A regional education authority is equipping its colleges and after-school clubs with a programmable quadcopter kit. Students build it with hand tools, write programs for it, and fly it in classrooms and sports halls among other people, so its propellers need guards. It finds its way by floor markers and must also see ahead.

The centres already own the batteries, chargers, computers and spare propellers, and the kit has to take them. Lessons are short: a battery must be changed by hand, without opening the body. Students must be able to run their programs while the motors cannot turn. The large computer's USB and network sockets must be reachable from outside. Small experiments are strapped or screwed on top.

| Target or limit | Value |
|---|---|
| Yearly volume | 200 kits |
| Diagonal between motors | 345 mm |
| Propellers | 7 inch |
| Battery, 11.1 V, 2,200 mAh | 105 × 34 × 22 mm, 175 g, female XT60 plug |
| Large computer, 5 V 3 A | 85 × 56 mm, holes 58 × 49 mm |
| Small computer, 5 V 1.2 A | 65 × 30 mm, holes 58 × 23 mm |
| Payload on top | 0.2 kg |
| Size with guards, at most | 510 × 450 × 140 mm |
| Mass without payload, at most | 1.5 kg |
| Full thrust, with payload | at least twice the weight |
| Hover without payload | at least 5 min |
| Landing with payload | 1 m/s, no damage |
| Drift into a wall, without payload | 1 m/s, no blade touches the wall |
| Lifted by one guard, with payload | no damage |
| Room air | up to 35 °C |

---

**What the flying and the handling ask for**

I allow 1,080 g at first, but the pieces add up to about 1,220 g, so I size with the higher figure. With payload the weight is 1.42 kg × 9.81 = 13.9 N, or 3.5 N a rotor in hover. Twice the weight is 28 N.

A landing at 1 m/s brings 0.71 J. If arms and legs spring 14 mm, four legs take it at 25 N each (4 × 25 × 0.014 / 2 = 0.70 J). Lifting by one guard puts 14 N on a rail. For a bump I plan 60 N on a guard.

**A body that fits between the propellers**

A square layout on a 345 mm diagonal puts the motors 122 mm from the centre line. The tips, at 89 mm radius, would leave 33 mm a side, and the large computer alone needs 28 mm before any wall or pillar. So I stretch the layout sideways: motors at ±138 and ±103.5 mm. The tips now reach to 49 mm from the centre line. The body is 82 mm wide at the arm roots, which leaves 8 mm, and front and rear propellers pass 29 mm apart.

Battery, flight boards and computers could be stacked, but a 22 mm pack under the computer would bring the top to the 140 mm limit. I lay them in a row: flight boards in the nose, battery in the middle, computers in the tail. The body becomes 290 mm long, with only 25 mm between floor and lid.

**Changing the battery from below**

A pack on top takes the payload's place, and one under the lid costs six screws at each change. I put it in a bay that opens downward. Its roof keeps accessory screws off the pack, its ends stop the pack sliding, and two hook-and-loop straps hold it. The arms' underside is 80 mm above the floor, so the pack drops out while the craft stands.

The plug pair hangs in the front strap. A separate loop key under the nose breaks the drives' supply only, so programs run with dead motors. The key is female like the pack's plug, so it cannot be pushed onto a pack and short it. Its socket, though, also takes a pack's plug, and a second pack there can put 22.2 V on the speed controller, which bears 17. Key and socket must become a type that no pack fits.

**Two beams instead of four arms**

Four separate arms would each need a root joint that carries the full bending moment. One beam from motor to motor lets the two sides balance under the body. Both beams are the same piece, in 4 mm glass-epoxy.

The weakest section is at the first slot, where about 19 mm of width is left. A 25 N landing acts 124 mm further out: 25 × 124 / (19 × 4² / 6) = 61 MPa, against roughly 350 for the laminate. Thickness is there for stiffness: 3 mm would bend 2.4 times as far (4³ / 3³).

**Thrust, torque and current**

The bought 2206 motors give 60 / (2π × 2,400) = 0.0040 N m per ampere: 0.060 N m at their rated 15 A and 0.119 at 30 A. Laden hover takes an estimated 12 A, or 0.048 N m, so it stays within the rating. No reducer is needed. Two 4 × 9 × 4 mm bearings in each motor carry the rotor.

The winding is fast for a 7 inch propeller, so the speed controller's duty is capped at 7.4 V across the motor. There I expect 8.7 N a rotor. Four motors then draw 4 × 30 × 7.4 / 11.1 = 80 A, which is also the limit for the battery. With the pack sagging I estimate 31 N in all. The limit falls to 60 A after 5 s, the plugs' lasting rating. The clockwise pair have left-hand threads, so drag tightens every propeller nut.

**Guards that the blades sweep between**

Each side has two rails, 30 mm apart face to face, with the blades turning between them. The rails are 4 mm clear polycarbonate, 10 mm wide, and follow part of an octagon round each propeller. The lower one has spokes and is clamped under the motors; the upper one stands on four brass posts.

For the lift by one guard, 7 N goes to each of two spokes: 7 × 82 / (10 × 4² / 6) = 22 MPa, against about 60 for polycarbonate. Each arm then carries 7 N, against 25 N in a landing.

The outer edge lies only 2.5 mm beyond the blade tips. This keeps spokes short and guards light, and it is the design's main weakness. Fingers can reach the blades between the rails and past their ends at nose and tail, so the rails must run on to the body's corners and carry a mesh on their outer edge. Further in, it would meet the blades when the rails spring; at the nose it must leave the camera's view free.

**Legs and feet**

The leg is a polycarbonate truss with a horn that shields the motor. It is symmetrical about its middle plane, so one mould serves all four corners. The hollow foot has to be drawn along its own length while the leg parts sideways, so it is a separate moulding, glued on.

**What 200 kits a year allow**

- Floor, arms, lid and guards are flat, so they are drilled and routed from sheet and need no tooling. The guards are 400 mm long, which would mean large moulds for 400 of each a year.
- The two body shells and the battery bay have notches, eyes and bosses in several directions and are needed 200 times each. They are printed in PA12 powder with 2 mm walls.
- Legs and feet are needed 800 times each, and their thin walls suit moulding. Both get draft, and the leg gets rounded inside corners, because polycarbonate cracks at notches.

**Boards, leads and cameras**

The nose stack holds a power board, a bought four-in-one speed controller and, on rubber, the flight controller. One 5 A regulator feeds both computers (3 + 1.2 = 4.2 A); another feeds the flight controller alone, so a computer's surge does not reach it. One camera looks down under the tail, one forward through the nose.

Motor wires run along the arms in braided sleeves and enter through notches at the walls' feet. The rear ones pass beside the battery bay to the nose. Battery leads are 12 AWG.

**Building and servicing it**

Nuts and standoffs are pressed into the floor before delivery. The power board comes with its key socket and battery leads soldered on, and the speed controller with its own leads. Students then bolt on arms and pillars, lay the lower guards, and add motors, legs and feet. Battery bay, flight stack, wiring, shells, cameras and computers follow, then the lid, posts, propellers and upper guards. Battery and loop key go in last. Six screws open the lid. Both memory cards pull out into the well behind the battery.

**Check against the brief**

- Diagonal: met, 2 × √(138² + 103.5²) = 345 mm. 7 inch propellers clear the body by 8 mm. The spares must also have a 5 mm bore and come in both hands, and my thrust figure holds for three blades of 4.5 inch pitch, so I have to ask the centres what they own.
- Yearly volume: not costed; of the pieces made for the kit, only legs and feet need moulds.
- Size: met, 459 × 401 × 125 mm over guards and screw heads; 503 × 445 mm once the rails move out, which leaves the mesh 2.5 mm a side at nose and tail.
- Mass: met by estimate, 1.22 kg; to be weighed. The changes called for below may add 31 / (2 × 9.81) − 1.42 = 0.16 kg at most, or thrust falls under twice the laden weight.
- Battery, computers and outside sockets: met. The bay is 108 × 37 mm inside. Spacers carry the large computer at 58 × 49 mm, and the small one by two of its four holes.
- Payload: met, with strap slots and accessory holes in the lid. In a landing 0.2 kg presses with 14 N: 14 × 111 / 4 / (50 × 2² / 6) = 12 MPa, against about 100 for phenolic laminate.
- Battery change by hand and running with dead motors: met.
- Floor markers and view ahead: each has its camera, but how well they read markers and obstacles in flight is to be tested.
- Hand tools: met, given the work done before delivery, but two joints are left to solder: the speed controller's supply leads to the power board, and the small computer's to its pads. Little room is left for a powered driver beside the leg, camera and computer screws.
- Thrust: to be tested; 31 / 13.9 = 2.2 expected for 5 s. After that the 60 A limit cuts it to about 2.2 × 0.75^(2/3) = 1.8, so the target is missed in a longer climb. The pack's own plug sets that limit, so I ask the buyer whether 5 s is enough.
- Hover: to be tested; about 6.3 min expected, but only about 5 with payload, and 6.3 × (1.22 / 1.38)^1.5 = 5.2 without it if the changes add their full 0.16 kg, and less with mesh above and below the blades.
- Landing: to be tested; the arm sees 61 MPa if all four feet land together, and more if one lands first. Legs, feet and their glued joints are still to be worked out.
- Lift by one guard: to be tested; 22 MPa when held at its middle, and 7.75 × 106 / (10 × 4² / 6) = 31 MPa with spokes 24 mm longer and 0.16 kg more, but a grip beside a propeller also twists the rails and posts.
- Guards for flying among people: missed. Fingers can reach the blades between the rails and past their ends. From above and below the blades lie open too, so mesh must cover them there as well, at a cost in thrust and mass that I have not worked out. I have still to work out how the longer rails are held at the body's corners, and how the mesh is fixed to them.
- Wall at 1 m/s: missed. Stopping 1.22 kg within 2.5 mm takes 0.61 J / 0.0025 m = 244 N on average, four times the planned 60 N. A guard that springs 2.5 mm under 60 N takes only 60 × 0.0025 / 2 = 0.075 J, so I expect protection up to about 0.35 m/s. The width limit leaves 25 mm a side, so the rails must move out 22 mm, to 503 × 445 mm, and spring 23 mm under 60 N (60 × 0.023 / 2 = 0.69 J), at the price of mass and longer spokes. This is to be tested nose first as well, where the spokes are pressed almost lengthwise and hardly spring. With spokes 24 mm longer, the two middle posts of each side would also pass each other by 2 × (121 × sin 67.5° − 103.5) = 17 mm, so the middle of the rails has to be laid out anew.
- Room air: to be tested. In the worst case I estimate 147 °C at the 5 A regulator, with 45 °C air round it, against its limit of 150. Three degrees are too few, so each computer needs its own regulator. Pillars, arm nuts and battery bay hem in the power board, so I must still check that both fit on it beside the cut-off asked for below, and how hot they run together.

Another weak spot: arms, guards, motors and lid are located by their screws alone. At a motor, friction holds 2 × 830 × 0.15 = 249 N, against 60 N in a bump once the rails can spring 23 mm. Two more need changes. About 6 N from above presses an upper rail into the blades; moved out, its inner edge clears the tips by 14.5 mm, but the mesh above the blades would sink with it, so the rail must also be held more stiffly against pressing down. And low voltage switches nothing off, so a buzzer and an automatic landing have to protect the pack; left plugged in, it can run flat and burn at its next charge, so the power board must cut it off at 9 V once the motors have stopped.

I have still to draw these changes into the model that follows, and I hold back its release for all of them: rails, mesh, regulators, cut-off and loop key.

design.py (build123d, millimetres) builds the pieces and their assembly, and ends with product, the parts list, where each made piece names the folder of its shop programs. Its other words: bodies: what moves as one, the first standing still; joins: how the copies of a body hold; joints: a tree, each at 0 in the pose drawn; cables: drawn only; order: each copy with the way it comes from, and how far; show: about six seconds of the product at work; in_place: wound, tied or threaded where it sits; yearly: how many are made in a year; spec: the ratings, loads, sizes and flows of such a product; drives: what moves each axis; tools: tool points with their payload; balances: it walks, flies, swims or balances. Part 1 of 2:

FILE: design.py
"""Programmable educational quadcopter kit: guarded indoor build with 7 inch propellers."""

import math

from build123d import *


# Layout: x along the arms, y along the body, the nose at -y
MOTOR_X, MOTOR_Y = 138, 103.5
ROTORS = {  # side, end, hand (1: anticlockwise from above), angle of the first blade
    "front left": (1, -1, -1, 76),
    "front right": (-1, -1, 1, 70),
    "rear right": (-1, 1, -1, 87),
    "rear left": (1, 1, 1, 63),
}
CORNERS = [(side, end) for side, end, _, _ in ROTORS.values()]
LEG_H, ARM_T, BASE_T, WALL_H, LID_T, GUARD_T, POST_L = 80, 4, 3.2, 25, 2, 4, 30
ARM_TOP = LEG_H + ARM_T
FLOOR = ARM_TOP + BASE_T
LID_Z = FLOOR + WALL_H
MOTOR_Z = ARM_TOP + GUARD_T
UPPER_Z = MOTOR_Z + POST_L
M2_HOLE, M25_HOLE, M3_HOLE, LEAD_IN = 2.2, 2.7, 3.2, 0.3

# Outline of base plate, shells and lid
BODY_END, WAIST, BULGE = 145, 35, 41  # half sizes
BULGE_RAMPS = (63, 75, 113, 123)
BODY_CORNER, RAMP_R = 11, 6
ROOT_PILLAR, MID_PILLAR, ARM_BOLT = (34.5, 111), (29.5, 0), (34.5, 77)

# Lid
LID_BORE, LID_BORE_Y = 7, 24.5
LID_SLOT_W = 2.5
LID_LONG_SLOT = (19, 40.5, 26)  # x, y, length
LID_CROSS_SLOTS, LID_CROSS_L = (66.5, 73.5), 23
LID_HOLE, SERVICE_HOLE = 2.5, (15, 88)
LID_HOLES = [(15.25, 15.25), (24.5, 20.5), ARM_BOLT, (24.5, 82.5), SERVICE_HOLE, (9.5, 93.5), (15, 120), (15, 126), (15, 132)]
LID_SQUARE_Y = 43.75  # an accessory's 30.5 mm square, with an M2.5 screw in two of its corners
ACCESSORY_NUT_AF, ACCESSORY_NUT_H = 5, 2  # ISO 4032 M2.5

# Shells
WALL_INSET, WALL, SEAM = 0.8, 2, 0.3
EYE_D, EYE_BORE = 10, 6.8
RIB_W, RIBS = 2, [(WAIST, 54.5), (WAIST, 60.5), (BULGE, 81)]
BEZEL_W, BEZEL_H, BEZEL_R, BEZEL_OUT, BEZEL_RIM, BEZEL_SINK = 38, 21, 4, 2, 2, 1
WINDOW_W, WINDOW_H, WINDOW_R, WINDOW_LIP = 25, 12, 4.5, 1.2
VENT_L, VENT_H, VENT_Z = 9, 1.6, (11, 17)
LEAD_Y, LEAD_NOTCH = 98, (11, 5.6)  # where the motor leads enter; the notch's width and height
USB_NOTCH = (12, 11)
SILL = (11, 2.5)  # depth and height
PORT_PLAY, KEY_RIB_GAP = 0.8, 0.3  # round the computer's sockets, and beside its edge

# Broaching nuts and standoffs, pressed into the base plate
BROACH = {2: (3.7, 4.8), 2.5: (4.2, 5.6), 3: (4.2, 5.6)}  # thread: shank and body
BROACH_SHANK, BROACH_NUT_H = 1.5, 1.5

# Flight stack, in the nose
STACK_Y, STACK_PITCH = -97, 30.5  # the 30.5 mm flight stack square
PDB_LIFT, ESC_GAP, BOARD_T, STANDOFF_STUD = 3, 5, 1.6, 6
DAMPER_D, DAMPER_H, DAMPER_STUD, STACK_THREAD = 6, 6, 4.5, 3.5
PDB_Z = FLOOR + PDB_LIFT
ESC_Z = PDB_Z + BOARD_T + ESC_GAP
FC_Z = ESC_Z + BOARD_T + DAMPER_H
FC_SIZE, BOARD_R = 40, 2
ESC_W, ESC_L, ESC_PAD_X, ESC_PAD_Y, ESC_POWER_PAD = 45, 41, 21.4, (2, 6, 10), (6, -19)
PDB_HALF = [(28, -36), (28, -11), (22, -7), (22, 7), (31, 11), (31, 27.5)]
PDB_BATTERY_Y, PDB_5V_SOCKET, PDB_FC_SOCKET, XH_PITCH = 23, (26.5, 17.5), (23.5, -25), 2.5
KEY_PIN_HOLE, LEAD_HOLE = 4.5, 3.6  # for the pins of the key's socket, and for 12 AWG leads
FC_SOCKETS = {"esc": (1.5, 1), "computer": (-8.4, 1), "power": (6, -1), "receiver": (-3, -1)}  # x, edge
FC_USB_Y, GH_PITCH = 2.5, 1.25

# XT60 plugs
XT60_W, XT60_H, XT60_PINS, XT60_PIN_D, XT60_NOSE, XT60_GRIP, XT60_SHELL = 15.6, 8.2, 7.2, 3.5, 7.5, 8, 1
KEY_CAP, KEY_FLANGE, KEY_PLAY = 9, (22, 16, 3), 1

# Battery and its bay, which opens downward
BATTERY_L, BATTERY_W, BATTERY_H, BATTERY_Y, PAD_T = 105, 34, 22, -13, 1
BAY_W, BAY_L, BAY_PLAY, BAY_R = BATTERY_W + 3, BATTERY_L + 3, 0.2, 1  # inside; play in the base plate
BAY_HEADROOM = 6  # between the bay's roof and the lid, for accessories' screws and straps
BAY_BOSS_X, BAY_BOSS_Y, BAY_BOSS_D, BAY_BOSS_H, BAY_PILOT = 25, (-44, 34), 7, 7.5, 2.3
LEAD_WELL, PIGTAIL_WELL = (24, 64), (17, -78)  # width and end of the floor's openings behind and before the bay
STRAP_W, STRAP_T, STRAP_SLOT = 16, 1, 18
STRAP_Y = (BATTERY_Y - 28.5, BATTERY_Y + 28.5)
ROOF_Z = LID_Z - BAY_HEADROOM - WALL
BATTERY_Z = ROOF_Z - PAD_T - BATTERY_H

# Computers and cameras
SBC_L, SBC_W, SBC_T, SBC_Y = 85, 56, 1.4, 89  # y of the middle of the hole pattern
SBC_HOLES, SBC_EDGE = (49, 58), 3.5  # Raspberry Pi hole pattern
SBC_PORTS = [(19, 13.3, 17.5, 16), (1, 13.3, 17.5, 16), (-17.7, 16, 21.3, 13.5)]  # Raspberry Pi 4 USB and network sockets: x, width, depth, height
SBC_PORTS_OUT, SBC_TAILS, SBC_JACK_Y, SBC_CSI = 2.5, 2, 21.5, (16.5, 13.5)
HEADER_H, HEADER_PLUG = 2.5, (6.1, 55.3, 10)  # 40-way IDC socket
SUPPLY_PINS = (4, 6)  # 5 V and ground on the Raspberry Pi header
SBC_STANDOFF, MINI_STANDOFF, MINI_L, MINI_W = 5, 12, 65, 30
SBC_Z = FLOOR + SBC_STANDOFF
MINI_Z = SBC_Z + SBC_T + MINI_STANDOFF
CAMERA_W, CAMERA_L, CAMERA_T, CAMERA_HOLES, CAMERA_Y, CAMERA_DROP = 25, 24, 1, (21, 12.5), 139, 3  # Raspberry Pi camera
RIBBON_SLOT, RIBBON_SLOT_Y = (19, 3), 114
EYE_CAMERA, EYE_SCREWS, EYE_BOSS, EYE_BOSS_L, EYE_PILOT = (38, 16), 32, 5.5, 4, 1.7  # the forward camera and its bosses
RECEIVER, RECEIVER_Y, TAPE_T = (3, 10, 16), -128.5, 1
FLOOR_VENTS, FLOOR_VENT = (-134, -128, -122), (24, 3)

# Arm
ARM_TIP_R, ARM_BACK, ARM_FRONT = 15, 114, ((124, 93), (52, 82))
ARM_LOBE_X, ARM_ROOT_Y, ARM_R = 49, (69, 119), 5
ARM_WAIST_X, ARM_WAIST_Y = (20, 28), (78, 112)  # under the body
ARM_SLOTS = [((53, 98.5, 6.5), (69, 100, 5.5)), ((85, 101.5, 5), (97, 102.5, 4.5)), ((109.5, 103.5, 3.5), (118, 103.5, 3.5))]  # end circles x, y, r
TIE_X, TIE_W, TIE_T = 77, 2.5, 1

# Motor, 2206 class
MOTOR_D, MOTOR_H, MOTOR_CROSS, MOTOR_THREAD, SHAFT_OPENING = 27.9, 17, (16, 19), 4, 7  # 16 x 19 M3 motor pattern
MOTOR_BASE_H, RING_Z, RING_WALL, MAGNET_T, MAGNETS = 4.6, (5, 12.5), 0.9, 1.8, 14
STATOR_D, STATOR_Z, TEETH, TUBE_D, TUBE_H = 22, (6.4, 12.4), 12, 10.6, 13.4
BEARING_BORE, BEARING_D, BEARING_W, BEARING_Z = 4, 9, 4, (2.2, 9.4)  # 684
STUD_D, STUD_L = 5, 12.5

# Propeller, 7 x 4.5 inch
PROP_R, PROP_PITCH, HUB_D, HUB_H, BLADE_STEEPEST = 89, 114, 13, 6.5, 35
BLADE = [(4.5, 6.5, 2.8), (14, 11.5, 2.3), (25, 17.5, 2), (38, 19.5, 1.7), (52, 18.5, 1.4), (66, 15.5, 1.2), (78, 12, 1), (85, 9, 0.8), (PROP_R, 5, 0.6)]  # radius, chord, thickness
PROP_NUT_AF, PROP_NUT_FLANGE, PROP_NUT_H = 8, 11, 5.6

# Guards
GUARD_W, GUARD_APOTHEM, POST_R, POST_ANGLE, POST_BOSS, GUARD_HUB, GUARD_FILLET = 10, 86.5, 97, 67.5, 14, 29, 2
POST_X = POST_R * math.cos(math.radians(POST_ANGLE))
POST_Y = POST_R * math.sin(math.radians(POST_ANGLE))

# Leg, seen from the side: x outward from the motor axis, z above the floor
THIGH = [(42.5, 50), (37.5, 67), (32.5, 76), (32, 91), (23.5, 100.5), (15, 100.5), (15, 83), (4, 83), (4, 69), (8, 56), (18, 45)]  # from the front of the ankle round to its back
THIGH_CROWN = [(5, 2), (6, 17)]  # each side of the parting: width and slope of the two facets
THIGH_R, THIGH_WALL, THIGH_RIB_Z, THIGH_WINDOW = 3, 3.4, 55, (24, 66, 13, 5, -60)  # window: x, z, length, width, slant
STRUT = [(-16, 79), (-15.3, 63), (1, 48.3), (25, 39)]  # middle line of the bowed strut
BRACE, BRACE_T = [(-9, 79), (11, 55)], 2.6
WEDGES, WEDGE_W = [[(13.5, 47.4), (18.4, 44)], [(2.4, 69.5), (5.1, 64.5)]], 2.2  # slots that core out the sharp ends of the windows beside strut and brace
STRUT_W, STRUT_T, STRUT_R = 12.6, 4, 20  # narrow enough to let the leg screws pass
SEAT_X, SEAT_W, SEAT_T = (-19, 17), 26, 4
HORN_LEAN, HORN_WALL = 2, 3
POCKET_R, CORNER_R, ROOT_R = 1.8, 1.5, 1  # inside radii of the pockets' corners; of their floors and the horn's foot; of the roots of strut, brace and seat
LEG_WALL, LEG_RIB, DRAFT, HEAD_POCKET = 2, 1.6, 1, (6.2, 2)  # the pockets take the heads of two motor screws

# Foot, about the middle of its rim: rows of height, back, front, half width and the bevel of its front
FOOT = [(0, -11.9, 12.2, 13.4, 3.2), (-11, -11, 11.1, 13.1, 3.6), (-21, -9.8, 9.1, 12.8, 3.7), (-30, -8.2, 5.6, 12.3, 3.1), (-36, -6.5, 1.7, 11.6, 2.2)]
FOOT_AT, FOOT_TILT, FOOT_WALL = (33.7, 36.4), 12, 2
ANKLE = [(2, -9.7, 10), (-10, -8.9, 9.1)]  # the leg's end in the foot: height, back, front
ANKLE_PLAY = 0.12  # on each side, filled by the glue

# Motor leads
WIRE_D, WIRE_PITCH, POWER_D, BEND = 2, 2.1, 4.2, 3.1  # BEND: least bend radius in diameters
SLEEVE_W, SLEEVE_H, SLEEVE_WALL, SLEEVE_X, SLEEVE_SKEW = 8.6, 4.2, 0.4, 39, 4
SLEEVE_RUN = [(0, BASE_T), (7, BASE_T), (21, 0), (46, 0)]  # along the arm, height of its underside
SLEEVE_END, SLEEVE_MOUTH = 68, (12.2, 5.4)  # it widens toward the motor's plugs
BULLET_D, BULLET_L, BULLET_PITCH, BULLET_AT, BULLET_RISE = 3.3, 13, 3.8, (108, 86.9), 12  # x and z of the end toward the body

UP = (Align.CENTER, Align.CENTER, Align.MIN)


def quad(x, y):
    """A point and its mirror images in both centre planes."""
    return list(dict.fromkeys((side * x, end * y) for side, end in CORNERS))


def moved(points, y):
    return [(px, py + y) for px, py in points]


PILLARS = quad(*ROOT_PILLAR) + quad(*MID_PILLAR)
STACK_HOLES = quad(STACK_PITCH / 2, STACK_PITCH / 2)
STACK_SCREWS = moved(STACK_HOLES, STACK_Y)
ARM_BOLTS = quad(*ARM_BOLT)
BAY_SCREWS = [(side * BAY_BOSS_X, y) for side in (1, -1) for y in BAY_BOSS_Y]
LID_SQUARE = moved(STACK_HOLES, LID_SQUARE_Y)
ACCESSORY_SCREWS = [max(LID_SQUARE), min(LID_SQUARE)]
KEY_PINS = [(XT60_PINS / 2, 0), (-XT60_PINS / 2, 0)]
PDB_BATTERY_PADS = moved(KEY_PINS[::-1], PDB_BATTERY_Y)  # plus, minus
PDB_ESC_PADS = [(side * ESC_POWER_PAD[0], ESC_POWER_PAD[1]) for side in (1, -1)]  # plus, minus
SBC_SCREWS = moved(quad(SBC_HOLES[0] / 2, SBC_HOLES[1] / 2), SBC_Y)
CAMERA_SCREWS = [(side * CAMERA_HOLES[0] / 2, CAMERA_Y - row) for side in (1, -1) for row in (0, CAMERA_HOLES[1])]
ARM_HOLES, LEG_HOLES = quad(MOTOR_CROSS[0] / 2, 0), quad(0, MOTOR_CROSS[1] / 2)  # two screws hold a motor, two more take the leg with it
MOTOR_HOLES = ARM_HOLES + LEG_HOLES
GUARD_POSTS = [(MOTOR_X + POST_X, end * MOTOR_Y + way * POST_Y) for end in (-1, 1) for way in (-1, 1)]
WALL_OUT = BODY_END - WALL_INSET
WALL_IN = WALL_OUT - WALL


# ---------------------------------------------------------------- body

def body_outline(inset=0):
    """The outline that base plate, shells and lid share."""
    a, b, c, d = BULGE_RAMPS
    quarter = [(WAIST, a), (BULGE, b), (BULGE, c), (WAIST, d), (WAIST, BODY_END)]
    half = [(x, -y) for x, y in reversed(quarter)] + quarter
    with BuildSketch() as outline:
        Polygon(*half, *[(-x, -y) for x, y in half], align=None)
        fillet([v for v in outline.vertices() if abs(v.Y) < BODY_END - 1], RAMP_R)
        fillet([v for v in outline.vertices() if abs(v.Y) > BODY_END - 1], BODY_CORNER)
        if inset:
            offset(amount=-inset)
    return outline.sketch


def key_opening():
    """Lets the loop key's socket through."""
    with BuildSketch() as opening:
        RectangleRounded(XT60_W + 2 * KEY_PLAY, XT60_H + 2 * KEY_PLAY, 2)
    return opening.sketch


def lead_ins(part, z, holes, d):
    """The edges at which screws enter these holes."""
    return [edge for edge in part.edges().filter_by(GeomType.CIRCLE)
            if abs(edge.radius - d / 2) < 0.01 and any((edge.arc_center - Vector(x, y, z)).length < 0.01 for x, y in holes)]


def make_base_plate():
    with BuildPart() as plate:
        extrude(body_outline(), amount=BASE_T)
        with BuildSketch() as bay:
            with Locations((0, BATTERY_Y)):
                Rectangle(BAY_W + 2 * (WALL + BAY_PLAY), BAY_L + 2 * (WALL + BAY_PLAY))
            for width, end in (LEAD_WELL, PIGTAIL_WELL):
                with Locations((0, end / 2)):
                    Rectangle(width, abs(end))
            fillet(bay.vertices(), BAY_R + WALL)
        extrude(amount=BASE_T, mode=Mode.SUBTRACT)
        with BuildSketch():
            with Locations(*PILLARS, *BAY_SCREWS):
                Circle(M3_HOLE / 2)
            for size, holes in ((3, ARM_BOLTS + STACK_SCREWS), (2.5, SBC_SCREWS), (2, CAMERA_SCREWS)):
                with Locations(*holes):
                    Circle(BROACH[size][0] / 2)
            with Locations((0, STACK_Y)):
                add(key_opening())
            with Locations((0, RIBBON_SLOT_Y)):
                SlotOverall(*RIBBON_SLOT)
            with Locations(*[(0, y) for y in FLOOR_VENTS]):
                SlotOverall(*FLOOR_VENT)
        extrude(amount=BASE_T, mode=Mode.SUBTRACT)
        chamfer(lead_ins(plate, 0, PILLARS + BAY_SCREWS, M3_HOLE), LEAD_IN)
    return plate.part


def make_lid():
    with BuildPart() as lid:
        extrude(body_outline(), amount=LID_T)
        with BuildSketch():
            with Locations(*PILLARS):
                Circle(M3_HOLE / 2)
            with Locations(*[point for hole in LID_HOLES for point in quad(*hole)], *LID_SQUARE):  # for accessories
                Circle(LID_HOLE / 2)
            with Locations(*ACCESSORY_SCREWS):  # under their heads
                Circle(M25_HOLE / 2)
            with Locations(*quad(0, LID_BORE_Y)):
                Circle(LID_BORE / 2)
            with Locations(*quad(*LID_LONG_SLOT[:2])):  # for straps
                SlotOverall(LID_LONG_SLOT[2], LID_SLOT_W, rotation=90)
            with Locations(*[point for y in LID_CROSS_SLOTS for point in quad(0, y)]):
                SlotOverall(LID_CROSS_L, LID_SLOT_W)
        extrude(amount=LID_T, mode=Mode.SUBTRACT)
        chamfer(lead_ins(lid, LID_T, PILLARS, M3_HOLE), LEAD_IN)
    return lid.part


def make_battery_bay():
    """A box that opens downward through the floor: its roof shields the pack, its ends stop it.."""
    roof = ROOF_Z - ARM_TOP
    with BuildPart() as bay:
        with BuildSketch():
            RectangleRounded(BAY_W + 2 * WALL, BAY_L + 2 * WALL, BAY_R + WALL)
        extrude(amount=roof + WALL)
        with BuildSketch():
            RectangleRounded(BAY_W, BAY_L, BAY_R)
        extrude(amount=roof, mode=Mode.SUBTRACT)
        chamfer(bay.edges().group_by(Axis.Z)[0], 2 * LEAD_IN)
        with Locations((0, BAY_L / 2, 0)):  # for the pack's leads
            Box(LEAD_WELL[0], 3 * WALL, roof, align=UP, mode=Mode.SUBTRACT)
        with BuildSketch(Plane.XY.offset(roof)):  # for the straps
            with Locations(*[(side * (BAY_W + BATTERY_W) / 4, y - BATTERY_Y) for side in (1, -1) for y in STRAP_Y]):
                Rectangle((BAY_W - BATTERY_W) / 2, STRAP_SLOT)
        extrude(amount=WALL, mode=Mode.SUBTRACT)
        bosses = moved(BAY_SCREWS, -BATTERY_Y)
        with BuildSketch(Plane.XY.offset(BASE_T)):
            for y in BAY_BOSS_Y:
                with Locations((0, y - BATTERY_Y)):
                    SlotCenterToCenter(2 * BAY_BOSS_X, BAY_BOSS_D)
            Rectangle(BAY_W + WALL, BAY_L, mode=Mode.SUBTRACT)
            with Locations(*bosses):
                Circle(BAY_PILOT / 2, mode=Mode.SUBTRACT)
        extrude(amount=BAY_BOSS_H)
        chamfer(lead_ins(bay, BASE_T, bosses, BAY_PILOT), LEAD_IN)
    return bay.part


def end_face(end, y):
    """A plane across the body at the nose (-1) or the tail (1), facing out; its y is the height above the floor."""
    return Plane((0, end * y, 0), x_dir=(-end, 0, 0), z_dir=(0, end, 0))


def shell(end):
    """One half of the body's wall, with eyes for the pillars, ribs and notches for the motor leads."""
    with BuildPart() as wall:
        extrude(body_outline(WALL_INSET), amount=WALL_H)
        extrude(body_outline(WALL_INSET + WALL), amount=WALL_H, mode=Mode.SUBTRACT)
        with BuildSketch():
            with Locations(*PILLARS):
                Circle(EYE_D / 2)
            add(body_outline(WALL_INSET + WALL / 2), mode=Mode.INTERSECT)
            with Locations(*[point for x, y in RIBS for point in quad(x - WALL_INSET, y)]):
                Rectangle(2 * WALL_INSET, RIB_W)
        extrude(amount=WALL_H)
        with Locations(*PILLARS):
            Cylinder(EYE_BORE / 2, WALL_H, align=UP, mode=Mode.SUBTRACT)
        chamfer(lead_ins(wall, 0, PILLARS, EYE_BORE), LEAD_IN)
        split(bisect_by=end_face(end, SEAM / 2))
        with BuildSketch(Plane.YZ):
            with Locations((end * LEAD_Y, 0)):
                RectangleRounded(LEAD_NOTCH[0], 2 * LEAD_NOTCH[1], 2.5)
        extrude(amount=BULGE, both=True, mode=Mode.SUBTRACT)
    return wall.part


def make_nose_shell():
    middle = (0, WALL_H / 2)
    with BuildPart() as nose:
        add(shell(-1))
        for side in (1, -1):  # vents in the corners
            with BuildSketch(Plane((side * (WAIST - BODY_CORNER), BODY_CORNER - BODY_END, 0), x_dir=(1, side, 0), z_dir=(side, -1, 0))):
                with Locations(*[(0, z) for z in VENT_Z]):
                    SlotOverall(VENT_L, VENT_H)
            extrude(amount=BODY_CORNER, mode=Mode.SUBTRACT)
        with BuildSketch(end_face(-1, WALL_OUT)):
            with Locations(middle):
                RectangleRounded(BEZEL_W, BEZEL_H, BEZEL_R)
        extrude(amount=BEZEL_OUT, taper=20)
        with BuildSketch(end_face(-1, WALL_OUT + BEZEL_OUT)):  # a sunk panel that leaves a lip round the window
            with Locations(middle):
                RectangleRounded(BEZEL_W - 2 * BEZEL_RIM, BEZEL_H - 2 * BEZEL_RIM, BEZEL_R - BEZEL_RIM / 2)
                RectangleRounded(WINDOW_W + 2 * WINDOW_LIP, WINDOW_H + 2 * WINDOW_LIP, WINDOW_R + WINDOW_LIP, mode=Mode.SUBTRACT)
        extrude(amount=-BEZEL_SINK, mode=Mode.SUBTRACT)
        with BuildSketch(end_face(-1, WALL_IN)):
            with Locations(middle):
                RectangleRounded(WINDOW_W, WINDOW_H, WINDOW_R)
        extrude(amount=WALL + BEZEL_OUT, mode=Mode.SUBTRACT)
        bosses = [(side * EYE_SCREWS / 2, WALL_H / 2) for side in (1, -1)]  # for the forward camera
        with BuildSketch(end_face(-1, WALL_IN)):
            with Locations(*bosses):
                Circle(EYE_BOSS / 2)
        extrude(amount=-EYE_BOSS_L)
        with BuildSketch(end_face(-1, WALL_IN - EYE_BOSS_L)):
            with Locations(*bosses):
                Circle(EYE_PILOT / 2)
        extrude(amount=EYE_BOSS_L + WALL, mode=Mode.SUBTRACT)
        with BuildSketch(Plane.YZ):  # for the flight controller's USB micro-B plug
            with Locations((STACK_Y + FC_USB_Y, WALL_H)):
                RectangleRounded(USB_NOTCH[0], 2 * USB_NOTCH[1], 2)
        extrude(amount=-BULGE, mode=Mode.SUBTRACT)
    return nose.part


def make_tail_shell():
    board_top = SBC_STANDOFF + SBC_T
    with BuildPart() as tail:
        add(shell(1))
        with BuildSketch():  # a sill under the computer stiffens the notched end
            add(body_outline(WALL_INSET))
            with Locations((0, BODY_END)):
                Rectangle(2 * BULGE, 2 * SILL[0], mode=Mode.INTERSECT)
        extrude(amount=SILL[1])
        with BuildSketch(end_face(1, BODY_END)):  # the computer's USB and network sockets stand in these notches
            for x, width, _, _ in SBC_PORTS:
                with Locations((-x, board_top - PORT_PLAY)):
                    RectangleRounded(width + 2 * PORT_PLAY, WALL_H, 1, align=(Align.CENTER, Align.MIN))
        extrude(amount=-BODY_CORNER / 2, mode=Mode.SUBTRACT)
        with Locations((ROOT_PILLAR[0] - EYE_D / 2, SBC_Y + SBC_JACK_Y, board_top - PORT_PLAY)):  # one eye makes room for its sound socket
            Box(EYE_D / 2, EYE_BORE + PORT_PLAY, WALL_H, align=UP, mode=Mode.SUBTRACT)
        with Locations((-SBC_W / 2 - KEY_RIB_GAP, SBC_Y, board_top + HEADER_H)):  # bars the header plug's polarising bump if it is turned round
            Box(BULGE - WALL - SBC_W / 2, WALL, WALL_H - board_top - HEADER_H, align=(Align.MAX, Align.CENTER, Align.MIN))
    return tail.part


# ---------------------------------------------------------------- arms, legs and guards

def motor_seat():
    """The holes under a motor, about its axis."""
    with BuildSketch() as seat:
        Circle(SHAFT_OPENING / 2)
        with Locations(*MOTOR_HOLES):
            Circle(M3_HOLE / 2)
    return seat.sketch


def make_arm():
    """One beam from motor to motor, drawn as the rear one; the front one is the same piece turned round."""
    near, far = ARM_ROOT_Y
    (waist_in, waist_out), (waist_near, waist_far) = ARM_WAIST_X, ARM_WAIST_Y
    half = [(waist_in, waist_near), (waist_out, near), (ARM_LOBE_X - 2, near), (ARM_LOBE_X + 1, ARM_FRONT[1][1] - 0.5), ARM_FRONT[0], (MOTOR_X, ARM_FRONT[0][1]),
            (MOTOR_X, ARM_BACK), (ARM_LOBE_X + 1, ARM_BACK), (BULGE + 1, far), (waist_out, far), (waist_in, waist_far)]
    motors = [(side * MOTOR_X, MOTOR_Y) for side in (1, -1)]
    root_holes = [(x, y) for x, y in quad(*ROOT_PILLAR) + ARM_BOLTS if y > 0]
    with BuildPart() as arm:
        with BuildSketch() as outline:
            Polygon(*half, *[(-x, y) for x, y in reversed(half)], align=None)
            with Locations(*motors):
                Circle(ARM_TIP_R)
            fillet([v for v in outline.vertices() if abs(v.X) < MOTOR_X and abs(abs(v.X) - ARM_FRONT[0][0]) > 0.1], ARM_R)
        extrude(amount=ARM_T)
        with BuildSketch():
            for (x0, y0, r0), (x1, y1, r1) in ARM_SLOTS:
                along, lean = math.atan2(y1 - y0, x1 - x0), math.acos((r0 - r1) / math.hypot(x1 - x0, y1 - y0))
                touch = lambda x, y, r, way: (x + r * math.cos(along + way * lean), y + r * math.sin(along + way * lean))
                Polygon(touch(x0, y0, r0, -1), touch(x1, y1, r1, -1), touch(x1, y1, r1, 1), touch(x0, y0, r0, 1), align=None)
                with Locations((x0, y0)):
                    Circle(r0)
                with Locations((x1, y1)):
                    Circle(r1)
            mirror(about=Plane.YZ)
        extrude(amount=ARM_T, both=True, mode=Mode.SUBTRACT)
        with BuildSketch():
            with Locations(*root_holes):
                Circle(M3_HOLE / 2)
            with Locations(*motors):
                add(motor_seat())
            with Locations((0, -STACK_Y)):
                add(key_opening())
        extrude(amount=ARM_T, mode=Mode.SUBTRACT)
        chamfer(lead_ins(arm, 0, root_holes + [(x + dx, y + dy) for x, y in motors for dx, dy in MOTOR_HOLES], M3_HOLE), LEAD_IN)
    return arm.part


FOOT_PLACE = Location((FOOT_AT[0], 0, FOOT_AT[1]), (0, -FOOT_TILT, 0))
THIGH_HALF = sum(width for width, _ in THIGH_CROWN)


def thigh_outline():
    in_leg = lambda x, z: ((point := (FOOT_PLACE * Pos(x, 0, z)).position).X, point.Z)
    with BuildSketch() as outline:
        Polygon(*THIGH, *[in_leg(back, z) for z, back, _ in ANKLE], *[in_leg(front, z) for z, _, front in reversed(ANKLE)], align=None)
        fillet(outline.vertices(), THIGH_R)
    return outline.sketch


def thigh():
    """One half of the solid thigh, from the parting to its flank."""
    with BuildPart() as half:
        extrude(Plane.XZ * thigh_outline(), amount=THIGH_CROWN[0][0], taper=THIGH_CROWN[0][1])
        extrude(half.faces().sort_by(Axis.Y)[0], amount=THIGH_CROWN[1][0], taper=THIGH_CROWN[1][1])
    return half.part


def band(points, thickness):
    """A strip along a line with rounded bends."""
    with BuildSketch() as strip:
        with BuildLine():
            FilletPolyline(*points, radius=STRUT_R) if len(points) > 2 else Line(*points)
            offset(amount=thickness / 2)
        make_face()
    return strip.sketch


def over_the_seat():
    """The room above the leg's seat and inside its horn, from the side."""
    with BuildSketch() as room:
        Polygon((-LEG_H, LEG_H), (SEAT_X[1], LEG_H), (SEAT_X[1] + LEG_H * math.tan(math.radians(HORN_LEAN)), 2 * LEG_H), (-LEG_H, 2 * LEG_H), align=None)
    return room.sketch


def seat_underside(y):
    """Its height at y from the parting; the seat is SEAT_T thick under the screws."""
    return LEG_H - SEAT_T + (y - MOTOR_CROSS[1] / 2 + 1) * math.tan(math.radians(DRAFT))


def inside_corners(part, least=20):
    """The hollow edges of a part at which its surface turns by more than least degrees."""
    normals = {}
    for face in part.faces():
        for edge in face.edges():
            normals.setdefault(edge, []).append(face.normal_at(edge @ 0.5))
    return ShapeList(edge for edge, (a, *b) in normals.items() if b and a.get_angle(b[0]) > least and part.is_inside(edge @ 0.5 + (a - b[0]).normalized() * 0.02))


def make_leg():
    """A ribbed moulding that parts in its middle plane: seat, bowed strut, thigh, and a horn that shields the motor."""
    with BuildSketch() as seat:
        with Locations((SEAT_X[0], seat_underside(0))):
            Rectangle(SEAT_X[1] - SEAT_X[0], 2 * SEAT_T, align=(Align.MIN, Align.MIN))
    with BuildSketch() as frame:
        add([thigh_outline(), seat.sketch, band(STRUT, STRUT_T), band(BRACE, BRACE_T)])
    with BuildSketch() as web:  # all that lies between strut and thigh
        add(band(STRUT, STRUT_T))
        Polygon(*STRUT, BRACE[1], (BRACE[1][0], BRACE[0][1]), align=None)
    with BuildSketch() as windows:  # on both sides of the brace
        add([Face(wire) for wire in frame.face().inner_wires()])
        offset(amount=-ROOT_R)  # in and out again rounds every corner
        offset(amount=ROOT_R)
    with BuildSketch() as pockets:
        add(thigh_outline())
        offset(amount=-THIGH_WALL)
        with Locations((0, THIGH_RIB_Z), Location((FOOT_AT[0], FOOT_AT[1] + 0.5), FOOT_TILT)):
            Rectangle(2 * LEG_H, LEG_RIB, mode=Mode.SUBTRACT)
        with Locations((0, LEG_H)):  # the seat runs on under the horn without a step
            Rectangle(2 * LEG_H, LEG_H - seat_underside(SEAT_W / 2), align=(Align.CENTER, Align.MAX), mode=Mode.SUBTRACT)
        with Locations((SEAT_X[1] + HORN_WALL, LEG_H - 1)):
            Rectangle(LEG_H, LEG_H, align=(Align.MAX, Align.MIN), mode=Mode.SUBTRACT)
        offset(amount=-POCKET_R)
        offset(amount=POCKET_R)
    *cells, horn_cell = pockets.faces().sort_by(Axis.Y)
    with BuildPart() as cores:
        for cell in cells:
            extrude(Plane.XZ.offset(SEAT_W / 2) * cell, amount=(LEG_WALL - SEAT_W) / 2, taper=DRAFT)
        fillet(cores.edges().group_by(Axis.Y)[-1], CORNER_R)
        extrude(Plane.XZ.offset(SEAT_W / 2) * horn_cell, amount=-SEAT_W / 2, taper=DRAFT)
    with BuildPart() as leg:
        extrude(Plane.XZ * seat.sketch, amount=SEAT_W / 2, taper=DRAFT)
        split(bisect_by=Plane.XY.offset(LEG_H), keep=Keep.BOTTOM)
        extrude(Plane.XZ * web.sketch, amount=STRUT_W / 2, taper=DRAFT)
        add(thigh())
        fillet(inside_corners(leg.part).filter_by_position(Axis.Z, 0, LEG_H - ROOT_R), ROOT_R)
        add(cores.part, mode=Mode.SUBTRACT)
        for opening in (windows.sketch, *[band(wedge, WEDGE_W) for wedge in WEDGES]):
            extrude(Plane.XZ * opening, amount=STRUT_W / 2 + 2 * ROOT_R, dir=(0, -1, 0), taper=-DRAFT, mode=Mode.SUBTRACT)
        with BuildSketch(Plane.XZ):
            with Locations(THIGH_WINDOW[:2]):
                SlotOverall(*THIGH_WINDOW[2:4], rotation=THIGH_WINDOW[4])
        extrude(amount=LEG_WALL, mode=Mode.SUBTRACT)
        with BuildSketch(Plane.XY.offset(LEG_H)):  # bevels at the seat's inner corners
            Polygon((SEAT_X[0] - 1, -STRUT_W / 2 + 0.5), (SEAT_X[0] - 1, -SEAT_W / 2 - 1), (SEAT_X[0] + 10, -SEAT_W / 2 - 1), align=None)
        extrude(amount=-SEAT_T - 2 * ROOT_R, mode=Mode.SUBTRACT)
        with BuildSketch(Plane.XZ) as room:
            add(over_the_seat())
            fillet(room.vertices().sort_by_distance((SEAT_X[1], LEG_H, 0))[0], CORNER_R)
        extrude(amount=SEAT_W, mode=Mode.SUBTRACT)
        mirror(about=Plane.XZ)
        with BuildSketch(Plane.XY.offset(LEG_H)):
            with Locations(*LEG_HOLES):
                Circle(M3_HOLE / 2)
        extrude(amount=-SEAT_T - 1, mode=Mode.SUBTRACT)
        with BuildSketch(Plane.XY.offset(LEG_H)):
            with Locations(*ARM_HOLES):
                Circle(HEAD_POCKET[0] / 2)
        extrude(amount=-HEAD_POCKET[1], mode=Mode.SUBTRACT)
        fillet(leg.edges(Select.LAST).group_by(Axis.Z)[0], ROOT_R)
    return leg.part


def foot_body(rows, wall=0):
    """A smooth body through level sections with a crowned back and a bevelled front."""
    with BuildPart() as body:
        for z, back, front, half, bevel in rows:
            back, front, half, bevel = back + wall, front - wall, half - wall, bevel - wall * 0.3
            flat, heel = half * 0.4, bevel * 0.7
            with BuildSketch(Plane.XY.offset(z)) as section:
                Polygon((back, -flat), (back + heel, -half), (front - bevel, -half), (front, -flat), (front, flat), (front - bevel, half), (back + heel, half), (back, flat), align=None)
                fillet(section.vertices(), bevel * 0.55)
        loft()
    return body.part


def make_foot():
    """A hollow shoe that is drawn off its core along z."""
    (top, *_), (stop, *_) = ANKLE
    (flat, slope), (wide, steep) = THIGH_CROWN
    first, second = flat * math.tan(math.radians(slope)), wide * math.tan(math.radians(steep))
    with BuildPart() as foot:
        add(foot_body(FOOT))
        fillet(foot.faces().sort_by(Axis.Z)[0].edges(), 1)
        add(foot_body([(stop + 0.5, *FOOT[1][1:]), *FOOT[2:4], (FOOT[4][0] + FOOT_WALL + 0.5, -7.2, 3.6, 11.9, 2.7)], FOOT_WALL + 0.3), mode=Mode.SUBTRACT)
        for z, back, front in ANKLE:  # the socket for the leg
            back, front, half = back - ANKLE_PLAY, front + ANKLE_PLAY, THIGH_HALF + ANKLE_PLAY + (z - stop) * math.tan(math.radians(DRAFT))
            side = [(back + first, flat), (back + first + second, half), (front - first - second, half), (front - first, flat)]
            with BuildSketch(Plane.XY.offset(z)):
                Polygon((back, 0), *[(x, -y) for x, y in side], (front, 0), *reversed(side), align=None)
        loft(ruled=True, mode=Mode.SUBTRACT)
    return foot.part


def fence():
    """The strip round the outer side of two propellers: three sides of an octagon each, joined in the middle."""
    tan = math.tan(math.radians(22.5))
    with BuildSketch() as strip:
        for end in (1, -1):
            with Locations((MOTOR_X, end * MOTOR_Y)):
                edges = []
                for apothem in (GUARD_APOTHEM + GUARD_W / 2, GUARD_APOTHEM - GUARD_W / 2):
                    shift = (apothem - GUARD_APOTHEM) / math.sqrt(2)
                    corner, tip = (apothem, (POST_R - GUARD_APOTHEM + apothem) * tan * GUARD_APOTHEM / POST_R), (POST_X + shift, POST_Y + shift)
                    edges.append([(tip[0], -tip[1]), (corner[0], -corner[1]), corner, tip])
                Polygon(*edges[0], *reversed(edges[1]), align=None)
        with Locations(*GUARD_POSTS):
            Circle(POST_BOSS / 2)
        with Locations((MOTOR_X + POST_X, 0)):
            Rectangle(POST_BOSS, 2 * (MOTOR_Y - POST_Y))
            Rectangle(POST_BOSS / 2, 2 * (MOTOR_Y - POST_Y) + POST_BOSS / 2, align=(Align.MIN, Align.CENTER))
    return strip.sketch


def sharp_corners(sketch):
    """The vertices of a sketch at which its outline turns."""
    ways = {}
    for edge in sketch.edges():
        for at in (0, 1):
            ways.setdefault(tuple(round(v, 3) for v in edge @ at), []).append(edge % at)
    return [v for v in sketch.vertices() if abs((pair := ways[tuple(round(c, 3) for c in v)])[0].dot(pair[1])) < 0.99]


def make_upper_guard():
    with BuildPart() as guard:
        with BuildSketch() as outline:
            add(fence())
            fillet(sharp_corners(outline.sketch_local), GUARD_FILLET)
            with Locations(*GUARD_POSTS):
                Circle(M3_HOLE / 2, mode=Mode.SUBTRACT)
        extrude(amount=GUARD_T)
        chamfer(lead_ins(guard, GUARD_T, GUARD_POSTS, M3_HOLE), LEAD_IN)
    return guard.part


def make_lower_guard():
    """It is fitted with its chamfered side down."""
    motors = [(MOTOR_X, end * MOTOR_Y) for end in (1, -1)]
    with BuildPart() as guard:
        with BuildSketch() as outline:
            add(fence())
            with Locations(*motors):
                Circle(GUARD_HUB / 2)
                for way in (1, -1):
                    Rectangle(POST_R, GUARD_W, rotation=way * POST_ANGLE, align=(Align.MIN, Align.CENTER))
            fillet(sharp_corners(outline.sketch_local), GUARD_FILLET)
            with Locations(*GUARD_POSTS):
                Circle(M3_HOLE / 2, mode=Mode.SUBTRACT)
            with Locations(*motors):
                add(motor_seat(), mode=Mode.SUBTRACT)
        extrude(amount=GUARD_T)
        chamfer(lead_ins(guard, GUARD_T, GUARD_POSTS + [(x + dx, y + dy) for x, y in motors for dx, dy in MOTOR_HOLES], M3_HOLE), LEAD_IN)
    return guard.part


def make_propeller(hand):
    """Three twisted, cambered blades; hand 1 lifts when it turns anticlockwise from above."""
    with BuildPart() as blade:
        for radius, chord, thick in BLADE:
            pitch = min(math.degrees(math.atan2(PROP_PITCH, 2 * math.pi * radius)), BLADE_STEEPEST)
            way = (0, hand * math.cos(math.radians(pitch)), math.sin(math.radians(pitch)))
            with BuildSketch(Plane((radius, 0, HUB_H / 2), x_dir=way, z_dir=(hand, 0, 0))):
                with BuildLine():
                    nose, tail, camber = (chord / 2, -thick / 4), (-chord / 2, -thick / 4), chord * 0.03
                    Spline(nose, (chord * 0.36, thick * 0.3 + camber / 2), (chord * 0.12, thick / 2 + camber), (-chord * 0.25, thick * 0.25 + camber * 0.7), (tail[0], tail[1] + 0.3))
                    Line((tail[0], tail[1] + 0.3), tail)
                    Spline(tail, (-chord * 0.2, camber * 0.7 - thick * 0.35), (chord * 0.25, camber * 0.7 - thick / 2), nose)
                make_face()
        loft()
    with BuildPart() as propeller:
        Cylinder(HUB_D / 2, HUB_H, align=UP)
        with PolarLocations(0, 3):
            add(blade.part)
        Cylinder(STUD_D / 2 + 0.02, HUB_H, align=UP, mode=Mode.SUBTRACT)
    return propeller.part


def make_battery_pad():
    with BuildPart() as pad:
        with BuildSketch():
            RectangleRounded(BATTERY_W - 4, BATTERY_L - 5, 4)
        extrude(amount=PAD_T)
    return pad.part



def make_power_board():
    with BuildPart() as board:
        with BuildSketch() as outline:
            Polygon(*PDB_HALF, *[(-x, y) for x, y in reversed(PDB_HALF)], align=None)
            fillet(outline.vertices(), BOARD_R / 2)
            with Locations(*STACK_HOLES):
                Circle(M3_HOLE / 2, mode=Mode.SUBTRACT)
            with Locations(*PDB_BATTERY_PADS, *PDB_ESC_PADS):
                Circle(LEAD_HOLE / 2, mode=Mode.SUBTRACT)
            with Locations(*KEY_PINS):  # XT60
                Circle(KEY_PIN_HOLE / 2, mode=Mode.SUBTRACT)
        extrude(amount=BOARD_T)
    return board.part


def make_flight_controller():
    with BuildPart() as board:
        with BuildSketch():
            RectangleRounded(FC_SIZE, FC_SIZE, BOARD_R)
            with Locations(*STACK_HOLES):
                Circle(M3_HOLE / 2, mode=Mode.SUBTRACT)
        extrude(amount=BOARD_T)
    return board.part


# ---------------------------------------------------------------- the motor, a bought unit

def turned(*profile):
    """A solid of revolution about z through points of radius and height."""
    with BuildPart() as body:
        with BuildSketch(Plane.XZ):
            Polygon(*profile, align=None)
        revolve(axis=Axis.Z)
    return body.part


def ring(bore, outside, low, high):
    return turned((bore / 2, low), (outside / 2, low), (outside / 2, high), (bore / 2, high))


def make_motor_base():
    rim, seat, step = MOTOR_D / 2 - 0.3, BEARING_D / 2, BEARING_Z[0] + BEARING_W
    with BuildPart() as base:
        add(turned((seat, 0), (rim - 0.8, 0), (rim, 0.8), (rim, MOTOR_BASE_H), (rim - 1, MOTOR_BASE_H), (rim - 1, MOTOR_THREAD), (TUBE_D / 2 + 0.5, MOTOR_THREAD), (TUBE_D / 2 + 0.5, STATOR_Z[0]),
                   (TUBE_D / 2, STATOR_Z[0]), (TUBE_D / 2, TUBE_H), (seat, TUBE_H), (seat, BEARING_Z[1]), (seat - 0.7, BEARING_Z[1]), (seat - 0.7, step), (seat, step)))
        with BuildSketch():
            with Locations(*MOTOR_HOLES):
                Circle(1.5)
            with PolarLocations(9.3, 4, 45):
                SlotOverall(8, 4.5, rotation=90)
        extrude(amount=MOTOR_THREAD, mode=Mode.SUBTRACT)
    return base.part


def make_stator_core():
    with BuildPart() as core:
        with BuildSketch(Plane.XY.offset(STATOR_Z[0])):
            Circle(STATOR_D / 2)
            Circle(STATOR_D / 2 - 0.8, mode=Mode.SUBTRACT)
            with PolarLocations(STATOR_D / 2, TEETH, 180 / TEETH):
                Rectangle(3, 1.3, mode=Mode.SUBTRACT)
            with PolarLocations(8.3, TEETH):
                Rectangle(4.4, 1.6)
            Circle(6.4)
            Circle(TUBE_D / 2, mode=Mode.SUBTRACT)
        extrude(amount=STATOR_Z[1] - STATOR_Z[0])
    return core.part


def make_windings():
    stack = STATOR_Z[1] - STATOR_Z[0]
    with BuildPart() as coil:
        with BuildSketch(Plane((6.5, 0, sum(STATOR_Z) / 2), x_dir=(0, 1, 0), z_dir=(1, 0, 0))):
            RectangleRounded(3.3, stack + 2, 1.2)
            Rectangle(1.6, stack, mode=Mode.SUBTRACT)
        extrude(amount=3.4)
    with BuildPart() as windings:
        add(ring(12, 14.4, STATOR_Z[0] - 1.2, STATOR_Z[0] - 0.5))  # crossovers from coil to coil
        with PolarLocations(0, TEETH):
            add(coil.part)
    return windings.part


def make_bearing_outer():
    return ring(BEARING_BORE + 1.7, BEARING_D, 0, BEARING_W)


def make_bearing_inner():
    return ring(BEARING_BORE, BEARING_BORE + 1.6, 0, BEARING_W)


def make_motor_ring():
    return ring(MOTOR_D - 2 * RING_WALL, MOTOR_D, *RING_Z)


def make_magnet():
    outer = MOTOR_D / 2 - RING_WALL
    with BuildPart() as magnet:
        with BuildSketch(Plane.XZ):
            with Locations((outer - MAGNET_T / 2, sum(STATOR_Z) / 2)):
                Rectangle(MAGNET_T, STATOR_Z[1] - STATOR_Z[0])
        revolve(axis=Axis.Z, revolution_arc=0.8 * 360 / MAGNETS)
    return magnet.part


def make_motor_bell():
    r, low, bore = MOTOR_D / 2, RING_Z[1], BEARING_BORE / 2
    with BuildPart() as bell:
        add(turned((bore, TUBE_H), (bore + 0.7, TUBE_H), (bore + 0.7, TUBE_H + 0.5), (4.5, TUBE_H + 0.5), (5.5, MOTOR_H - 2), (r - 2.6, MOTOR_H - 2), (r - 1.6, low + 1.5), (r - 1.6, low), (r, low),
                   (r, MOTOR_H - 1.9), (r - 1.8, MOTOR_H - 0.6), (6, MOTOR_H - 0.6), (5.6, MOTOR_H), (bore, MOTOR_H)))
        for k in range(6):  # cooling windows in the shoulder and the top
            with BuildSketch(Plane.YZ.rotated((0, 0, 60 * k)).offset(r - 3)):
                with Locations((0, low + 1.8)):
                    SlotOverall(7.5, 1.8)
            extrude(amount=4, mode=Mode.SUBTRACT)
        with BuildSketch(Plane.XY.offset(MOTOR_H)):
            with PolarLocations(8.7, 6):
                SlotOverall(6, 3.6, rotation=90)
        extrude(amount=-3, mode=Mode.SUBTRACT)
    return bell.part


def make_motor_shaft():
    low, top = BEARING_Z[0], MOTOR_H + STUD_L
    return turned((1, low), (BEARING_BORE / 2, low), (BEARING_BORE / 2, MOTOR_H), (STUD_D / 2, MOTOR_H), (STUD_D / 2, top - 0.5), (STUD_D / 2 - 0.5, top), (0, top), (0, low + 5), (1, low + 5))


def make_bell_screw():
    seat = BEARING_Z[0]
    return turned((0, seat - 1.8), (1.9, seat - 1.8), (1.9, seat - 0.5), (2.7, seat - 0.5), (2.7, seat), (1, seat), (1, seat + 4), (0, seat + 4))


# ---------------------------------------------------------------- other bought units

def make_speed_controller():
    with BuildPart() as esc:
        with BuildSketch():
            RectangleRounded(ESC_W, ESC_L, BOARD_R)
            with Locations(*PDB_ESC_PADS):  # supply tabs
                RectangleRounded(7, 7, 1)
            with Locations(*STACK_HOLES):
                Circle(M3_HOLE / 2, mode=Mode.SUBTRACT)
        extrude(amount=BOARD_T)
        for z, way in ((BOARD_T, 1), (0, -1)):
            with BuildSketch(Plane.XY.offset(z)):  # 24 transistors, eight control chips
                with Locations(*[point for y in ESC_PAD_Y for point in quad(17, y - 0.2)]):
                    Rectangle(3.3, 3.3)
                with Locations(*quad(7, 6)):
                    Rectangle(5, 5)
            extrude(amount=way * 0.9)
        with Locations((FC_SOCKETS["esc"][0], ESC_L / 2 - 2.2, BOARD_T)):  # JST SH socket, 8 ways
            Box(10, 4.4, 2.9, align=UP)
        with Locations((0, -14, BOARD_T)):  # shunt for the battery's current
            Box(6.4, 3.2, 1, align=UP)
    return esc.part


def header_pins():
    """Centres of the computer's 2 x 20 header, on the 2.54 mm grid, from pin 1 at the memory card's end."""
    return [(-SBC_HOLES[0] / 2 + side * 1.27, (row - 9.5) * 2.54) for row in range(20) for side in (1, -1)]


def make_computer():  # to the sizes of the Raspberry Pi 4
    front, header_x = -SBC_HOLES[1] / 2 - SBC_EDGE, -SBC_HOLES[0] / 2
    with BuildPart() as computer:
        with BuildSketch():
            with Locations((0, front + SBC_L / 2)):
                RectangleRounded(SBC_W, SBC_L, 3)
            with Locations(*quad(SBC_HOLES[0] / 2, SBC_HOLES[1] / 2)):
                Circle(M25_HOLE / 2, mode=Mode.SUBTRACT)
        extrude(amount=SBC_T)
        for x, width, depth, height in SBC_PORTS:
            back = front + SBC_L + SBC_PORTS_OUT - depth
            with Locations((x, back, SBC_T)):
                Box(width, depth, height, align=(Align.CENTER, Align.MIN, Align.MIN))
            with Locations((x, back, -SBC_TAILS)):  # the room that its solder tails take
                Box(width, depth / 2, SBC_TAILS, align=(Align.CENTER, Align.MIN, Align.MIN))
        for x, y, size in [(25.5, -21.3, (7.4, 8.9, 3.2)), (25.5, -6.5, (7.4, 6.5, 3)), (25.5, 7, (7.4, 6.5, 3)), (23, SBC_JACK_Y, (15, 6, 6)),  # supply, video, sound
                           (-4.5, -3, (15, 15, 2.4)), (-4.5, 12.5, (15, 10, 1.1)), (-14, -20, (13, 10.5, 1.6)),  # processor, memory, radio
                           (0, -28.5, (22, 3, 5.5)), (*SBC_CSI, (22, 3, 5.5)), (header_x, 0, (5, 50.8, HEADER_H))]:  # display socket, camera socket, header
            with Locations((x, y, SBC_T)):
                Box(*size, align=UP)
        with Locations(*[(x, y, SBC_T + HEADER_H) for x, y in header_pins()]):
            Box(0.64, 0.64, 6, align=UP)
        with Locations((header_x, 0, -SBC_TAILS)):
            Box(3.2, 49, SBC_TAILS, align=UP)
        with Locations((0, front + 5, -1.4)):  # memory card
            Box(11, 15, 1.4, align=UP)
    return computer.part

def make_header_plug():
    """It covers the whole header, and its ribbon leaves sideways.."""
    with BuildPart() as plug:
        with Locations((-SBC_HOLES[0] / 2, 0)):
            Box(*HEADER_PLUG, align=UP)
            with Locations((HEADER_PLUG[0] / 2, 0)):  # polarising bump
                Box(2.4, 3.8, 6, align=UP)
        with Locations(*header_pins()):
            Box(0.6, 0.6, 6.2, align=UP, mode=Mode.SUBTRACT)
    return plug.part


def make_small_computer():  # to the sizes of the Raspberry Pi Zero
    with BuildPart() as computer:
        with BuildSketch():
            RectangleRounded(MINI_W, MINI_L, 3)
            with Locations(*quad(MINI_W / 2 - SBC_EDGE, SBC_HOLES[1] / 2)):
                Circle(M25_HOLE / 2, mode=Mode.SUBTRACT)
        extrude(amount=SBC_T)
        for x, y, size in [(0, -5, (15, 15, 1.2)), (0, 12, (12, 12, 1.5)), (-2, -27, (11, 15, 1.4)), (0, 30.5, (16, 4, 1.3)),  # processor, radio, card, camera socket
                           (12.5, 21.5, (5.6, 7.5, 2.7)), (12.5, 9, (5.6, 7.5, 2.7)), (11.8, -20, (7.5, 11, 3.3))]:  # USB, video
            with Locations((x, y, SBC_T)):
                Box(*size, align=UP)
    return computer.part


def make_floor_camera():
    lens = (0, -CAMERA_HOLES[1])
    with BuildPart() as camera:
        with BuildSketch():
            with Locations((0, 2 - CAMERA_L / 2)):
                RectangleRounded(CAMERA_W, CAMERA_L, 2)
            with Locations(*moved(CAMERA_SCREWS, -CAMERA_Y)):
                Circle(M2_HOLE / 2, mode=Mode.SUBTRACT)
        extrude(amount=CAMERA_T)
        with Locations((*lens, -1.5)):
            Box(8.5, 8.5, 3)
        with Locations((*lens, -4)):
            Cylinder(3.7, 2)
        with Locations((0, 4.7 - CAMERA_L, CAMERA_T)):  # ribbon socket
            Box(20, 5.4, 2.6, align=UP)
    return camera.part


def make_nose_camera():
    """Its lens looks along z."""
    with BuildPart() as camera:
        with BuildSketch():
            RectangleRounded(*EYE_CAMERA, 2)
            with Locations(*quad(EYE_SCREWS / 2, 0)):
                Circle(1.2, mode=Mode.SUBTRACT)
        extrude(amount=-CAMERA_T)
        Box(9, 9, 3.5, align=UP)
        add(turned((0, 3.5), (4, 3.5), (4, 6), (3.6, 6.4), (2.6, 6.4), (1.6, 5.6), (0, 5.9)))
        with Locations((7, 0, -CAMERA_T - 0.7)):  # ribbon socket
            Box(12, 4, 1.4)
    return camera.part


def make_receiver():
    with BuildPart() as receiver:
        Box(*RECEIVER, align=(Align.MIN, Align.CENTER, Align.CENTER))
        fillet(receiver.edges().filter_by(Axis.Z), 0.8)
        with Locations((RECEIVER[0], 0, -3)):  # ceramic aerial
            Box(2, 3, 3, align=(Align.MIN, Align.CENTER, Align.CENTER))
    return receiver.part


def make_foam_tape():
    with BuildPart() as tape:
        Box(TAPE_T, RECEIVER[1] - 2, RECEIVER[2] - 2, align=(Align.MIN, Align.CENTER, Align.CENTER))
    return tape.part


def make_battery():
    with BuildPart() as battery:
        Box(BATTERY_W, BATTERY_L, BATTERY_H, align=UP)
        fillet(battery.edges(), 2.5)
    return battery.part


def make_strap(over_plugs):
    """A loop over the bay's roof and under the battery."""
    side, top = BATTERY_W / 2, BATTERY_H + PAD_T + WALL
    half = [(side, top), (side, 0), (XT60_W / 2, -XT60_H)] if over_plugs else [(side, top), (side, 0)]
    with BuildPart() as strap:
        with BuildSketch(Plane.XZ) as loop:
            Polygon(*reversed(half), *[(-x, z) for x, z in half], align=None)
            inside = loop.sketch_local
            offset(amount=STRAP_T)
            add(inside, mode=Mode.SUBTRACT)
            with Locations((0, half[-1][1] - 1.5 * STRAP_T)):  # the hook-and-loop lap
                Rectangle(2 * half[-1][0], STRAP_T)
        extrude(amount=STRAP_W / 2, both=True)
    return strap.part


def xt60_outline(inset=0):
    """The keyed section of an XT60 plug: minus lies at the bevelled end, plus at the square one."""
    with BuildSketch() as outline:
        Rectangle(XT60_W - 2 * inset, XT60_H - 2 * inset)
        chamfer(outline.vertices().group_by(Axis.X)[0], 2.4 - inset * 0.6)
    return outline.sketch


def xt60_female():
    """Its grip lies below z = 0, its nose above."""
    with BuildPart() as plug:
        extrude(xt60_outline(), amount=-XT60_GRIP)
        extrude(xt60_outline(XT60_SHELL + 0.05), amount=XT60_NOSE - 0.2)
        with Locations(*quad(XT60_PINS / 2, 0)):
            Cylinder(XT60_PIN_D / 2, XT60_NOSE, align=UP, mode=Mode.SUBTRACT)
    return plug.part


def xt60_male():
    """Its shroud begins at z = 0."""
    with BuildPart() as plug:
        extrude(xt60_outline(), amount=XT60_NOSE + XT60_GRIP)
        extrude(xt60_outline(XT60_SHELL), amount=XT60_NOSE, mode=Mode.SUBTRACT)
        with Locations(*[(x, y, 1) for x, y in quad(XT60_PINS / 2, 0)]):
            Cylinder(XT60_PIN_D / 2, XT60_NOSE, align=UP)
    return plug.part


def make_key_socket():
    with BuildPart() as key_socket:
        add(xt60_male())
        with Locations(*[(x, y, XT60_NOSE + XT60_GRIP) for x, y in KEY_PINS]):  # solder pins
            Cylinder(KEY_PIN_HOLE / 2 - 0.1, BOARD_T + 1.5, align=UP)
    return key_socket.part


def make_loop_key():
    """Female like the battery's plug, so that it cannot be pushed onto a pack and short it."""
    with BuildPart() as key:
        add(xt60_female())
        with BuildSketch(Plane.XY.offset(-XT60_GRIP)):  # the cap over the copper bridge
            RectangleRounded(XT60_W + 1, XT60_H + 1, 2)
        extrude(amount=-KEY_CAP)
        with BuildSketch(Plane.XY.offset(-XT60_GRIP - KEY_CAP)):  # two fingers hook behind this flange
            RectangleRounded(*KEY_FLANGE[:2], 4)
        extrude(amount=-KEY_FLANGE[2])
        fillet(key.edges().group_by(Axis.Z)[0], 1.5)
    return key.part


def make_sleeve():
    with BuildPart() as sleeve:
        with BuildLine(Plane.XZ) as run:
            FilletPolyline(*[(along, high + SLEEVE_H / 2) for along, high in SLEEVE_RUN], radius=20)
        with BuildSketch(Plane.YZ):
            with Locations((0, BASE_T + SLEEVE_H / 2)):
                SlotOverall(SLEEVE_W, SLEEVE_H)
                SlotOverall(SLEEVE_W - 2 * SLEEVE_WALL, SLEEVE_H - 2 * SLEEVE_WALL, mode=Mode.SUBTRACT)
        sweep(path=run.line)
        for wall, mode in ((0, Mode.ADD), (SLEEVE_WALL, Mode.SUBTRACT)):
            for along, (width, height) in ((SLEEVE_RUN[-1][0], (SLEEVE_W, SLEEVE_H)), (SLEEVE_END, SLEEVE_MOUTH)):
                with BuildSketch(Plane.YZ.offset(along)):
                    with Locations((0, height / 2)):
                        SlotOverall(width - 2 * wall, height - 2 * wall)
            loft(ruled=True, mode=mode)
    return sleeve.part


def make_motor_plug():
    r, wire, joint = BULLET_D / 2, WIRE_D / 2, BULLET_L * 0.6
    return turned((wire, 0), (wire + 0.2, 0), (r, 1.5), (r, joint), (r - 0.2, joint), (r - 0.2, BULLET_L - 1.5), (wire + 0.2, BULLET_L), (wire, BULLET_L))


def make_cable_tie():
    """Drawn closed round an arm and its sleeve."""
    (x1, y1), (x0, y0) = ARM_FRONT
    front = y0 + (y1 - y0) * (TIE_X - TIE_W / 2 - x0) / (x1 - x0)
    middle = LEAD_Y + (TIE_X - SLEEVE_X) * math.tan(math.radians(SLEEVE_SKEW))
    top, shoulder = ARM_T + SLEEVE_H, (SLEEVE_W - SLEEVE_H) / 2 + 0.6
    with BuildPart() as tie:
        with BuildSketch(Plane.YZ) as loop:
            Polygon((front, 0), (ARM_BACK, 0), (ARM_BACK, ARM_T), (middle + shoulder, top), (middle - shoulder, top), (front, ARM_T), align=None)
            inside = loop.sketch_local
            offset(amount=TIE_T)
            add(inside, mode=Mode.SUBTRACT)
        extrude(amount=TIE_W / 2, both=True)
        with Locations((0, middle, -1.8)):  # ratchet head
            Box(4.7, 5, 3.6)
    return tie.part


# ---------------------------------------------------------------- fasteners

def hexagon(flats, low, high, bore):
    """A hexagon with turned ends and a bore."""
    corner, edge = flats / math.sqrt(3), flats * 0.06
    with BuildPart() as body:
        with BuildSketch(Plane.XY.offset(low)):
            RegularPolygon(flats / 2, 6, major_radius=False)
        extrude(amount=high - low)
        add(turned((bore / 2, low), (flats / 2 - 0.05, low), (corner + 0.1, low + edge), (corner + 0.1, high - edge), (flats / 2 - 0.05, high), (bore / 2, high)), mode=Mode.INTERSECT)
    return body.part
